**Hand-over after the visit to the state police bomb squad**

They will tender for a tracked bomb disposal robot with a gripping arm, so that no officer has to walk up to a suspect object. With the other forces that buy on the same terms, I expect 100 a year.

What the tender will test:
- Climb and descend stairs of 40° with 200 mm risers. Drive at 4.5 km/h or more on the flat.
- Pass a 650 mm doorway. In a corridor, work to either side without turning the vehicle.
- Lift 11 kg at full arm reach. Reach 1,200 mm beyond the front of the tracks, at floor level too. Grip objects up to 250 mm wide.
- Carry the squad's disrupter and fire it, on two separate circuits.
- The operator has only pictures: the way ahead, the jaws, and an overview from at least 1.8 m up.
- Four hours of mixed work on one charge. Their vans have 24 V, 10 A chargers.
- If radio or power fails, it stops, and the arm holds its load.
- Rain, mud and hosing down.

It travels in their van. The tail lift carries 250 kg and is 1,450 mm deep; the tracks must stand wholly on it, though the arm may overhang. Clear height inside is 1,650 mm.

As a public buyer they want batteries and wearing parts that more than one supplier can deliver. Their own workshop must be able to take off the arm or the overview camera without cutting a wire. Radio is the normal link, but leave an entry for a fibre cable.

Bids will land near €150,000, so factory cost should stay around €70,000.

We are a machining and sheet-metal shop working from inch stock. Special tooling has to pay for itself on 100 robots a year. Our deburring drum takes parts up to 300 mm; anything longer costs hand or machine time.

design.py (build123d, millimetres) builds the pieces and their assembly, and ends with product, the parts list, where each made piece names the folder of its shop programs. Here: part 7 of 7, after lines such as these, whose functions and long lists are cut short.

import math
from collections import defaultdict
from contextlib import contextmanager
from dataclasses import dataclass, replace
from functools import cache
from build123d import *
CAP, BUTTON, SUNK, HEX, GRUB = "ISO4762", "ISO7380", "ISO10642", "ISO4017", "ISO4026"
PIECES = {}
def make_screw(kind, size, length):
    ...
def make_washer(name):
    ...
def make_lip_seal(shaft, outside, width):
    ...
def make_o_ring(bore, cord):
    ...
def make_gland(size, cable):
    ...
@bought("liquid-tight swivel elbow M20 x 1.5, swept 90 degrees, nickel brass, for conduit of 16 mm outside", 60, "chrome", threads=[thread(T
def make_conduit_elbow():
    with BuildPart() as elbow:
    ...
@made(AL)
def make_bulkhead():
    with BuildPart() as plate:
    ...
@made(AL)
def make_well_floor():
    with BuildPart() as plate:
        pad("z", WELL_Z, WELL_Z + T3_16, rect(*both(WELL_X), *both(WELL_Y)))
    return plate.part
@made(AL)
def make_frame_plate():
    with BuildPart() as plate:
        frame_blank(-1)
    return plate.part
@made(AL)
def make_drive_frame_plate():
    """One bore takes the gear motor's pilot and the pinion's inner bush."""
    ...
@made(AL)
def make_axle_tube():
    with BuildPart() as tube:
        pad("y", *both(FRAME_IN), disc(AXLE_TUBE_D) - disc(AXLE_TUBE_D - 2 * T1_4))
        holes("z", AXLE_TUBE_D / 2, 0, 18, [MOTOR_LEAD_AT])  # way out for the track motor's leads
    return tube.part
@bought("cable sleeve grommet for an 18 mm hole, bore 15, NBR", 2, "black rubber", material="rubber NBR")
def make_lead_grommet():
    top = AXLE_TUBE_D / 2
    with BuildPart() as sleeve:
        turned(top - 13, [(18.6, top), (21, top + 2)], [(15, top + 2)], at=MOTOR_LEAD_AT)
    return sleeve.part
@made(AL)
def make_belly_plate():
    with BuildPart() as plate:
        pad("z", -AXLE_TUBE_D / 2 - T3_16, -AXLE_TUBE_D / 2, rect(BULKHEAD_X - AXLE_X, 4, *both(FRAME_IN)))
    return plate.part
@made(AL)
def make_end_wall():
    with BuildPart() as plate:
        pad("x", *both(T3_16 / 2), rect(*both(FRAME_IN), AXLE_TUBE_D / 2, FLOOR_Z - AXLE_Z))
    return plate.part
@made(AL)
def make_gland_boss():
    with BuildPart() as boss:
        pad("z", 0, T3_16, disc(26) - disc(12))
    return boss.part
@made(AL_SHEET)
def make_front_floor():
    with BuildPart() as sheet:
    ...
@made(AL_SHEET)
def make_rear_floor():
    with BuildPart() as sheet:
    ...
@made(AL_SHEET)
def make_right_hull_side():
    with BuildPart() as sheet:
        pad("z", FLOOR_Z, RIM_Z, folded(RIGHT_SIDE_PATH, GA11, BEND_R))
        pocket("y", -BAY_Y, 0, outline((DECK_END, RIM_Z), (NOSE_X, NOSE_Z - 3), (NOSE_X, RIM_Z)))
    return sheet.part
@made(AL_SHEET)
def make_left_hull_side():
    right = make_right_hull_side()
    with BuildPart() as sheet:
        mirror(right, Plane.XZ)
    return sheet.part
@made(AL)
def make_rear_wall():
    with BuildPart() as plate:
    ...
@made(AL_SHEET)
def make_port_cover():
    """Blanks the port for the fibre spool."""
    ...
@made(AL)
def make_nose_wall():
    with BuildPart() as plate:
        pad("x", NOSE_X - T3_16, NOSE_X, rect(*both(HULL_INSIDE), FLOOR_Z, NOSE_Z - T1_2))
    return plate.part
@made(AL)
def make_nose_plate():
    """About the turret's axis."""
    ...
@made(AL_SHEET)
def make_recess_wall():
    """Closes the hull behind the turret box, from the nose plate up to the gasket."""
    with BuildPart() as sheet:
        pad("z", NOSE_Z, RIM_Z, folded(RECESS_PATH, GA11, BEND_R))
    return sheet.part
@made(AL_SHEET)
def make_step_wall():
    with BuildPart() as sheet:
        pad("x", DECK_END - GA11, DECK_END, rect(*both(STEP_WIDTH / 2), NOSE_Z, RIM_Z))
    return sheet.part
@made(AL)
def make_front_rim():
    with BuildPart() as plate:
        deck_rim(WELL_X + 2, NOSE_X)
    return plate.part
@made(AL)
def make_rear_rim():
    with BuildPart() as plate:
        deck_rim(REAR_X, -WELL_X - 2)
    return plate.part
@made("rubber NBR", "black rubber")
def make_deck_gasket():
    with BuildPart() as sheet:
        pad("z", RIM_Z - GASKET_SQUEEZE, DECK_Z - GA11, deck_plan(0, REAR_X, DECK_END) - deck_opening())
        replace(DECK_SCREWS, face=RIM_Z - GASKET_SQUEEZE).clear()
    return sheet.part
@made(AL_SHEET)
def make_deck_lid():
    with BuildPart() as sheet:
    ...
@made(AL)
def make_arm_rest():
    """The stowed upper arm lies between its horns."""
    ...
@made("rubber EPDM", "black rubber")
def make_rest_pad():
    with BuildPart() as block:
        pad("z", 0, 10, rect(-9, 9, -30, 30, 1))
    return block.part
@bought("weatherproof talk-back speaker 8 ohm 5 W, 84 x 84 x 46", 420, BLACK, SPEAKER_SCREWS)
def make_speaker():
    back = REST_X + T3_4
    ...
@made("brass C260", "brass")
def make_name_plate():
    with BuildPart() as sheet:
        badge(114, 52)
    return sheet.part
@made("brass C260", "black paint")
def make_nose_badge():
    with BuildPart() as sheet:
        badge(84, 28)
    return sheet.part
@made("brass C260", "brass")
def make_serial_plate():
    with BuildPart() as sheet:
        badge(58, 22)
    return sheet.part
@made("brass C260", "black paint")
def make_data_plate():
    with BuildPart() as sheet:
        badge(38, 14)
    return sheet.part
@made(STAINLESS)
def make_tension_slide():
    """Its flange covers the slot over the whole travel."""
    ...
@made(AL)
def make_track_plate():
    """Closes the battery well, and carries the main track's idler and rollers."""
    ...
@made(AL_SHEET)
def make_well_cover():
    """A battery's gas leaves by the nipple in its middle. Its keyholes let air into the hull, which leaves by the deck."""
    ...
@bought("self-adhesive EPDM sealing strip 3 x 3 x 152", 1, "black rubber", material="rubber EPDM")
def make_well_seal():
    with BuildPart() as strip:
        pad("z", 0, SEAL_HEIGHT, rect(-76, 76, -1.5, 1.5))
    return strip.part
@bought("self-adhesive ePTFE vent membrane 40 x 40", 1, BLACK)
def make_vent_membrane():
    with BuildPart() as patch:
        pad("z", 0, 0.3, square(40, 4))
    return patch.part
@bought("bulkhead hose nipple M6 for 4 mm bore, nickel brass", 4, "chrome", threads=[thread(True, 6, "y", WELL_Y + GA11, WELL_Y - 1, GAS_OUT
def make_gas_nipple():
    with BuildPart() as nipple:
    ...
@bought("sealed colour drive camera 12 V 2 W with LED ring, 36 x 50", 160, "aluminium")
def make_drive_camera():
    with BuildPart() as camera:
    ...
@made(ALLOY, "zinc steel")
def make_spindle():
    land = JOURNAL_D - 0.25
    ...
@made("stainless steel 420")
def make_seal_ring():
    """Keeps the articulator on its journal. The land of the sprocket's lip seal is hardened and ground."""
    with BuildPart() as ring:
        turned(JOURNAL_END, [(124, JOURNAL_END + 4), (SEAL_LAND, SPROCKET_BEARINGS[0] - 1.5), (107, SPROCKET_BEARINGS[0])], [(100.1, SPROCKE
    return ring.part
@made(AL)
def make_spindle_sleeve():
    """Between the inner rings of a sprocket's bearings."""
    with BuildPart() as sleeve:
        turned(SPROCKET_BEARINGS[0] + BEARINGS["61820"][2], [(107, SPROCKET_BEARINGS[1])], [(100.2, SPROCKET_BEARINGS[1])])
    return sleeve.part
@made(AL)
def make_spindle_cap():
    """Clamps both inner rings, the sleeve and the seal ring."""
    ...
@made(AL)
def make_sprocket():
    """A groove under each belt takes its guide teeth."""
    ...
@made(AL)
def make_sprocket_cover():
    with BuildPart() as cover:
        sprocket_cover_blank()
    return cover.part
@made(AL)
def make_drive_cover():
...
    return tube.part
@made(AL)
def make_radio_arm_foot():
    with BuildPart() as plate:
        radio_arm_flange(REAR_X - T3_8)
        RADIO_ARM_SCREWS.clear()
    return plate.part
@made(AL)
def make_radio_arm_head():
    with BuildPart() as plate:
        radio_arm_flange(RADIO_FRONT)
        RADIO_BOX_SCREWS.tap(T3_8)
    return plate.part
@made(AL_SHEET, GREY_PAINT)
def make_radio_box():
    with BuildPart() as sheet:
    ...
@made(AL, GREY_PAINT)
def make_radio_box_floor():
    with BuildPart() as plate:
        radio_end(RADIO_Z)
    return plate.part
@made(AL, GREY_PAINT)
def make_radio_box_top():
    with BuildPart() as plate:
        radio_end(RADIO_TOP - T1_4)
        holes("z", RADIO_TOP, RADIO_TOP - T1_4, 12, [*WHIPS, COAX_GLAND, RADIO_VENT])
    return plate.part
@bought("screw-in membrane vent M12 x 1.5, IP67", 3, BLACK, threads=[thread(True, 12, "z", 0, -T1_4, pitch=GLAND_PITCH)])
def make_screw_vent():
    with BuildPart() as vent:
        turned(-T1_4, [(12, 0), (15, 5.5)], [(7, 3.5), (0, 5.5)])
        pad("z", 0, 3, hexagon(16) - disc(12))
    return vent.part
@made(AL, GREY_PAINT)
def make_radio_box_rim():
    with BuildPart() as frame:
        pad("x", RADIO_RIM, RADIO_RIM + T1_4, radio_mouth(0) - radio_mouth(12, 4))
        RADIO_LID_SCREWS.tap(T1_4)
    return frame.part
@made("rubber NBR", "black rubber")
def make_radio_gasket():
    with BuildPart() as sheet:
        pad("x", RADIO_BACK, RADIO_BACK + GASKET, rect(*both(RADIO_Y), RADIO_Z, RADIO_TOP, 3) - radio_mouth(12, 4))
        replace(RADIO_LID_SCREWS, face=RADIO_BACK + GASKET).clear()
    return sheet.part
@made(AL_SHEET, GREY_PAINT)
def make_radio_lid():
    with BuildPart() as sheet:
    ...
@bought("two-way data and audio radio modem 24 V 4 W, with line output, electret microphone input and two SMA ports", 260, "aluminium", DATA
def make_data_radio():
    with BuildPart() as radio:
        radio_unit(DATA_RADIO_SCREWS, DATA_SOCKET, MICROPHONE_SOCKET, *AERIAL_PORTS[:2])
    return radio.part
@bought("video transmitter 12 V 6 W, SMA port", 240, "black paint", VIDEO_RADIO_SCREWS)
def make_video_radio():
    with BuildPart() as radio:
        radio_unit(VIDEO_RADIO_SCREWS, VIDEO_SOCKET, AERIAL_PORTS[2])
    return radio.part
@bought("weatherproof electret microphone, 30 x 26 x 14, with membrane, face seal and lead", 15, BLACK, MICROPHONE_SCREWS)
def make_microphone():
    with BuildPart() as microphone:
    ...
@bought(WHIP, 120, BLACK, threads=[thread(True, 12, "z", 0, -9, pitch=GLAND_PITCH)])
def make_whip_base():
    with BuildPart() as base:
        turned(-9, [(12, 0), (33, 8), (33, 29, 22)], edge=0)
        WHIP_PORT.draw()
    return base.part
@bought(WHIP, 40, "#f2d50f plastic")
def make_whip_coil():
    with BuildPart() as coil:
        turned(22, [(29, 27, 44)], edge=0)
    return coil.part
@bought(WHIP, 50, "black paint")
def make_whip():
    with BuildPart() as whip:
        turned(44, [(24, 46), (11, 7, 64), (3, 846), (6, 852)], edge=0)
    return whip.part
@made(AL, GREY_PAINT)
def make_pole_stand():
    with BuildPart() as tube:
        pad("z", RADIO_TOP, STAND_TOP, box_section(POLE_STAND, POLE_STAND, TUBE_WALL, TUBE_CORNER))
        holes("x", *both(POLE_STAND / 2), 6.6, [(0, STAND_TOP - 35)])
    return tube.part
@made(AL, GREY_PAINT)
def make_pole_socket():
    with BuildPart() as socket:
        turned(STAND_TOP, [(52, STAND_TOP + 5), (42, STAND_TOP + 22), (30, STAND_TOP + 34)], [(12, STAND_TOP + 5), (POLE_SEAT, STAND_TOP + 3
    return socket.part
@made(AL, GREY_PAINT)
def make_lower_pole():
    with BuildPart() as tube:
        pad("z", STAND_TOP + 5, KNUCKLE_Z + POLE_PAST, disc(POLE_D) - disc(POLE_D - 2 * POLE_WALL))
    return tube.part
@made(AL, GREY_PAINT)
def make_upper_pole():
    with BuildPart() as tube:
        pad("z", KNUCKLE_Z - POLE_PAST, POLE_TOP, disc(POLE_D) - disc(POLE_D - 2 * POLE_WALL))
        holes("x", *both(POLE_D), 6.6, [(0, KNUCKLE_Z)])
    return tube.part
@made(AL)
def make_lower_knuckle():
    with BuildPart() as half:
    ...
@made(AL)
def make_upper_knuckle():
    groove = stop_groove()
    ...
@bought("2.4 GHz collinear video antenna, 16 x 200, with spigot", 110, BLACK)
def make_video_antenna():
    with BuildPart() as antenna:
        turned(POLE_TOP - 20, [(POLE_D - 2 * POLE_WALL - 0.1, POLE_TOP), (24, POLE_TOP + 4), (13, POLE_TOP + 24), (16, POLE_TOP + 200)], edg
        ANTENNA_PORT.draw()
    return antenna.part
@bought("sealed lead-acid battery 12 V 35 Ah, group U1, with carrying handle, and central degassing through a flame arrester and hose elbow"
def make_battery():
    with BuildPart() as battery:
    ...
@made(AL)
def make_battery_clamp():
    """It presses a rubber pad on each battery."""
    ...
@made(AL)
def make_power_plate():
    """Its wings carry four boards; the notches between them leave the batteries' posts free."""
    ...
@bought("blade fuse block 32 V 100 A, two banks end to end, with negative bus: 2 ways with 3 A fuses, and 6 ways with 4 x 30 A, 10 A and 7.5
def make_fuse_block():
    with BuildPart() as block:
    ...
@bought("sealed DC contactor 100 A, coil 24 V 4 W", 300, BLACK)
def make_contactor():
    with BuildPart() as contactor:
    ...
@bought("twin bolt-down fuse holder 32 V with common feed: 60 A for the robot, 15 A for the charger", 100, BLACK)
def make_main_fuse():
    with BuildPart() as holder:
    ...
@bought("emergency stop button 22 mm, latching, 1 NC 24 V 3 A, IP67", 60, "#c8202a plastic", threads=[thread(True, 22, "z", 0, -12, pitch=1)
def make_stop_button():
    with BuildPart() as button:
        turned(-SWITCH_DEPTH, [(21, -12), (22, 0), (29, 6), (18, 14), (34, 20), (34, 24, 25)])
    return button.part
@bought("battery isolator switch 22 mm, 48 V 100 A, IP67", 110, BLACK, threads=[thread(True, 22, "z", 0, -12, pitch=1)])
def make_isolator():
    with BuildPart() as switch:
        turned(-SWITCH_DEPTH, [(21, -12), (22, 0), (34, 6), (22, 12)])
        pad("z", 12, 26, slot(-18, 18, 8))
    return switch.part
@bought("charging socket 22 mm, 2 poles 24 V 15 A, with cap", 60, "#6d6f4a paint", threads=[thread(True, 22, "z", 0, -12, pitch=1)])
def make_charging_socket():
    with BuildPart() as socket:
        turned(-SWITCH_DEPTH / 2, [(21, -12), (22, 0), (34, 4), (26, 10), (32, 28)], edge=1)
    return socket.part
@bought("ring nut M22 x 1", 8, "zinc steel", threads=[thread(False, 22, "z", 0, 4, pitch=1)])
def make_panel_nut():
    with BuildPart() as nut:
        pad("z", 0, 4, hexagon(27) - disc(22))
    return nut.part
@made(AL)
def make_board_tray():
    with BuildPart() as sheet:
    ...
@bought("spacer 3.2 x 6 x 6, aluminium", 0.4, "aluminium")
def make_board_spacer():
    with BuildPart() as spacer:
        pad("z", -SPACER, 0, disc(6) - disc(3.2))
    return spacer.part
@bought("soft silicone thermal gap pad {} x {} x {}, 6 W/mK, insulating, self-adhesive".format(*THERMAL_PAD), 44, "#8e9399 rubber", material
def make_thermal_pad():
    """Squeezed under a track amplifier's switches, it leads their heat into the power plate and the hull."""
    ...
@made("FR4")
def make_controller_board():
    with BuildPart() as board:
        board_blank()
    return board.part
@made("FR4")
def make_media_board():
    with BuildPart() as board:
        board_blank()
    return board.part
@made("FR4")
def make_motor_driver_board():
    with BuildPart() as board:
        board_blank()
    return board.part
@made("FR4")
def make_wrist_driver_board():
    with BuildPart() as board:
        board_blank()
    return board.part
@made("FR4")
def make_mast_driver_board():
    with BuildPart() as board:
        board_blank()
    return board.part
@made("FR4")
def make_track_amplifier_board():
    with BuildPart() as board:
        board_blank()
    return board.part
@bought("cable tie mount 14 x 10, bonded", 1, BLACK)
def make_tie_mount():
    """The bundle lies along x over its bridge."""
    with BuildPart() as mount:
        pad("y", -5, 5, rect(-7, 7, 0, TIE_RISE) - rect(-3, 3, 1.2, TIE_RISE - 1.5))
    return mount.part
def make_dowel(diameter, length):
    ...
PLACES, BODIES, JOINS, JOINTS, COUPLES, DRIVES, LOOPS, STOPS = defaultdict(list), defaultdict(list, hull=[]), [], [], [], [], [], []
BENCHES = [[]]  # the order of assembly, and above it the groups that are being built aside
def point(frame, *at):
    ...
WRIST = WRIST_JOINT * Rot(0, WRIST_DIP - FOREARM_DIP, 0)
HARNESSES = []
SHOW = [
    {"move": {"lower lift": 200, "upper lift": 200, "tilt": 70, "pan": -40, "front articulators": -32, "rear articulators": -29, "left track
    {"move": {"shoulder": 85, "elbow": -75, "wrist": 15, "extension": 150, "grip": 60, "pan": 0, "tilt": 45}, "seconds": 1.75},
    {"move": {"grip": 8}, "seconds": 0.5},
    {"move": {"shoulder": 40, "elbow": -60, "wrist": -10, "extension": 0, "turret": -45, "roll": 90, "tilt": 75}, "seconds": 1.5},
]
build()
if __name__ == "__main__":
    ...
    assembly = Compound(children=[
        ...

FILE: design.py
        *[place * make_screw(SUNK, 6, 16) for place in PLACES["Countersunk screw M6x16"]],  # Countersunk screw M6x16

        *[place * make_screw(SUNK, 6, 20) for place in PLACES["Countersunk screw M6x20"]],  # Countersunk screw M6x20
        *[place * make_screw(SUNK, 6, 25) for place in PLACES["Countersunk screw M6x25"]],  # Countersunk screw M6x25
        *[place * make_screw(SUNK, 8, 25) for place in PLACES["Countersunk screw M8x25"]],  # Countersunk screw M8x25
        *[place * make_screw(SUNK, 8, 30) for place in PLACES["Countersunk screw M8x30"]],  # Countersunk screw M8x30
        *[place * make_screw(SUNK, 8, 35) for place in PLACES["Countersunk screw M8x35"]],  # Countersunk screw M8x35
        *[place * make_dowel(10, 22) for place in PLACES["Dowel 10x22"]],  # Dowel 10x22
        *[place * make_dowel(10, 36) for place in PLACES["Dowel 10x36"]],  # Dowel 10x36
        *[place * make_dowel(12, 28) for place in PLACES["Dowel 12x28"]],  # Dowel 12x28
        *[place * make_dowel(12, 36) for place in PLACES["Dowel 12x36"]],  # Dowel 12x36
        *[place * make_dowel(12, 50) for place in PLACES["Dowel 12x50"]],  # Dowel 12x50
        *[place * make_dowel(16, 50) for place in PLACES["Dowel 16x50"]],  # Dowel 16x50
        *[place * make_dowel(3, 12) for place in PLACES["Dowel 3x12"]],  # Dowel 3x12
        *[place * make_dowel(4, 10) for place in PLACES["Dowel 4x10"]],  # Dowel 4x10
        *[place * make_dowel(4, 16) for place in PLACES["Dowel 4x16"]],  # Dowel 4x16
        *[place * make_dowel(5, 10) for place in PLACES["Dowel 5x10"]],  # Dowel 5x10
        *[place * make_dowel(5, 24) for place in PLACES["Dowel 5x24"]],  # Dowel 5x24
        *[place * make_dowel(5, 36) for place in PLACES["Dowel 5x36"]],  # Dowel 5x36
        *[place * make_dowel(6, 16) for place in PLACES["Dowel 6x16"]],  # Dowel 6x16
        *[place * make_dowel(6, 24) for place in PLACES["Dowel 6x24"]],  # Dowel 6x24
        *[place * make_dowel(8, 16) for place in PLACES["Dowel 8x16"]],  # Dowel 8x16
        *[place * make_dowel(8, 20) for place in PLACES["Dowel 8x20"]],  # Dowel 8x20
        *[place * make_dowel(8, 24) for place in PLACES["Dowel 8x24"]],  # Dowel 8x24
        *[place * make_gland(12, 2.2) for place in PLACES["Gland M12 for 2.2"]],  # Gland M12 for 2.2
        *[place * make_gland(12, 3) for place in PLACES["Gland M12 for 3"]],  # Gland M12 for 3
        *[place * make_gland(12, 4.5) for place in PLACES["Gland M12 for 4.5"]],  # Gland M12 for 4.5
        *[place * make_gland(12, 5) for place in PLACES["Gland M12 for 5"]],  # Gland M12 for 5
        *[place * make_gland(16, 5) for place in PLACES["Gland M16 for 5"]],  # Gland M16 for 5
        *[place * make_gland(20, 9) for place in PLACES["Gland M20 for 9"]],  # Gland M20 for 9
        *[place * make_screw(HEX, 6, 10) for place in PLACES["Hex bolt M6x10"]],  # Hex bolt M6x10
        *[place * make_screw(HEX, 6, 16) for place in PLACES["Hex bolt M6x16"]],  # Hex bolt M6x16
        *[place * make_screw(HEX, 8, 20) for place in PLACES["Hex bolt M8x20"]],  # Hex bolt M8x20
        *[place * make_washer("large washer ISO 7093 M5") for place in PLACES["Large washer M5"]],  # Large washer M5
        *[place * make_washer("large washer ISO 7093 M6") for place in PLACES["Large washer M6"]],  # Large washer M6
        *[place * make_washer("large washer ISO 7093 M8") for place in PLACES["Large washer M8"]],  # Large washer M8
        *[place * make_lip_seal(110, 130, 8) for place in PLACES["Lip seal 110"]],  # Lip seal 110
        *[place * make_lip_seal(57, 67, 6) for place in PLACES["Lip seal 57"]],  # Lip seal 57
        *[place * make_lip_seal(78, 90, 5) for place in PLACES["Lip seal 78"]],  # Lip seal 78
        *[place * make_o_ring(101, 2) for place in PLACES["O-ring 101x2"]],  # O-ring 101x2
        *[place * make_o_ring(108, 2) for place in PLACES["O-ring 108x2"]],  # O-ring 108x2
        *[place * make_o_ring(154, 2.5) for place in PLACES["O-ring 154x2.5"]],  # O-ring 154x2.5
        *[place * make_o_ring(16, 2) for place in PLACES["O-ring 16x2"]],  # O-ring 16x2
        *[place * make_o_ring(84, 2) for place in PLACES["O-ring 84x2"]],  # O-ring 84x2
        *[place * make_screw(GRUB, 4, 4) for place in PLACES["Set screw M4x4"]],  # Set screw M4x4
        *[place * make_screw(GRUB, 4, 6) for place in PLACES["Set screw M4x6"]],  # Set screw M4x6
        *[place * make_screw(GRUB, 6, 16) for place in PLACES["Set screw M6x16"]],  # Set screw M6x16
        *[place * make_screw(GRUB, 6, 25) for place in PLACES["Set screw M6x25"]],  # Set screw M6x25
    ])
    product = {
        "name": "Tracked bomb disposal robot",
        "yearly": 100,
        "pieces": PIECES, "bodies": BODIES, "joins": JOINS, "joints": JOINTS, "stops": STOPS, "couples": COUPLES, "loops": LOOPS, "drives": DRIVES,
        "tools": [{"on": "Palm-1", "at": point(WRIST, DRIVE_PIVOT[0] + LINK + 42, 0, 0), "payload_kg": 11}],
        "harnesses": HARNESSES,
        "order": BENCHES[0],
        "show": SHOW,
        "spec": {"grams": 202000, "volts": 24, "run_hours": 4},
    }
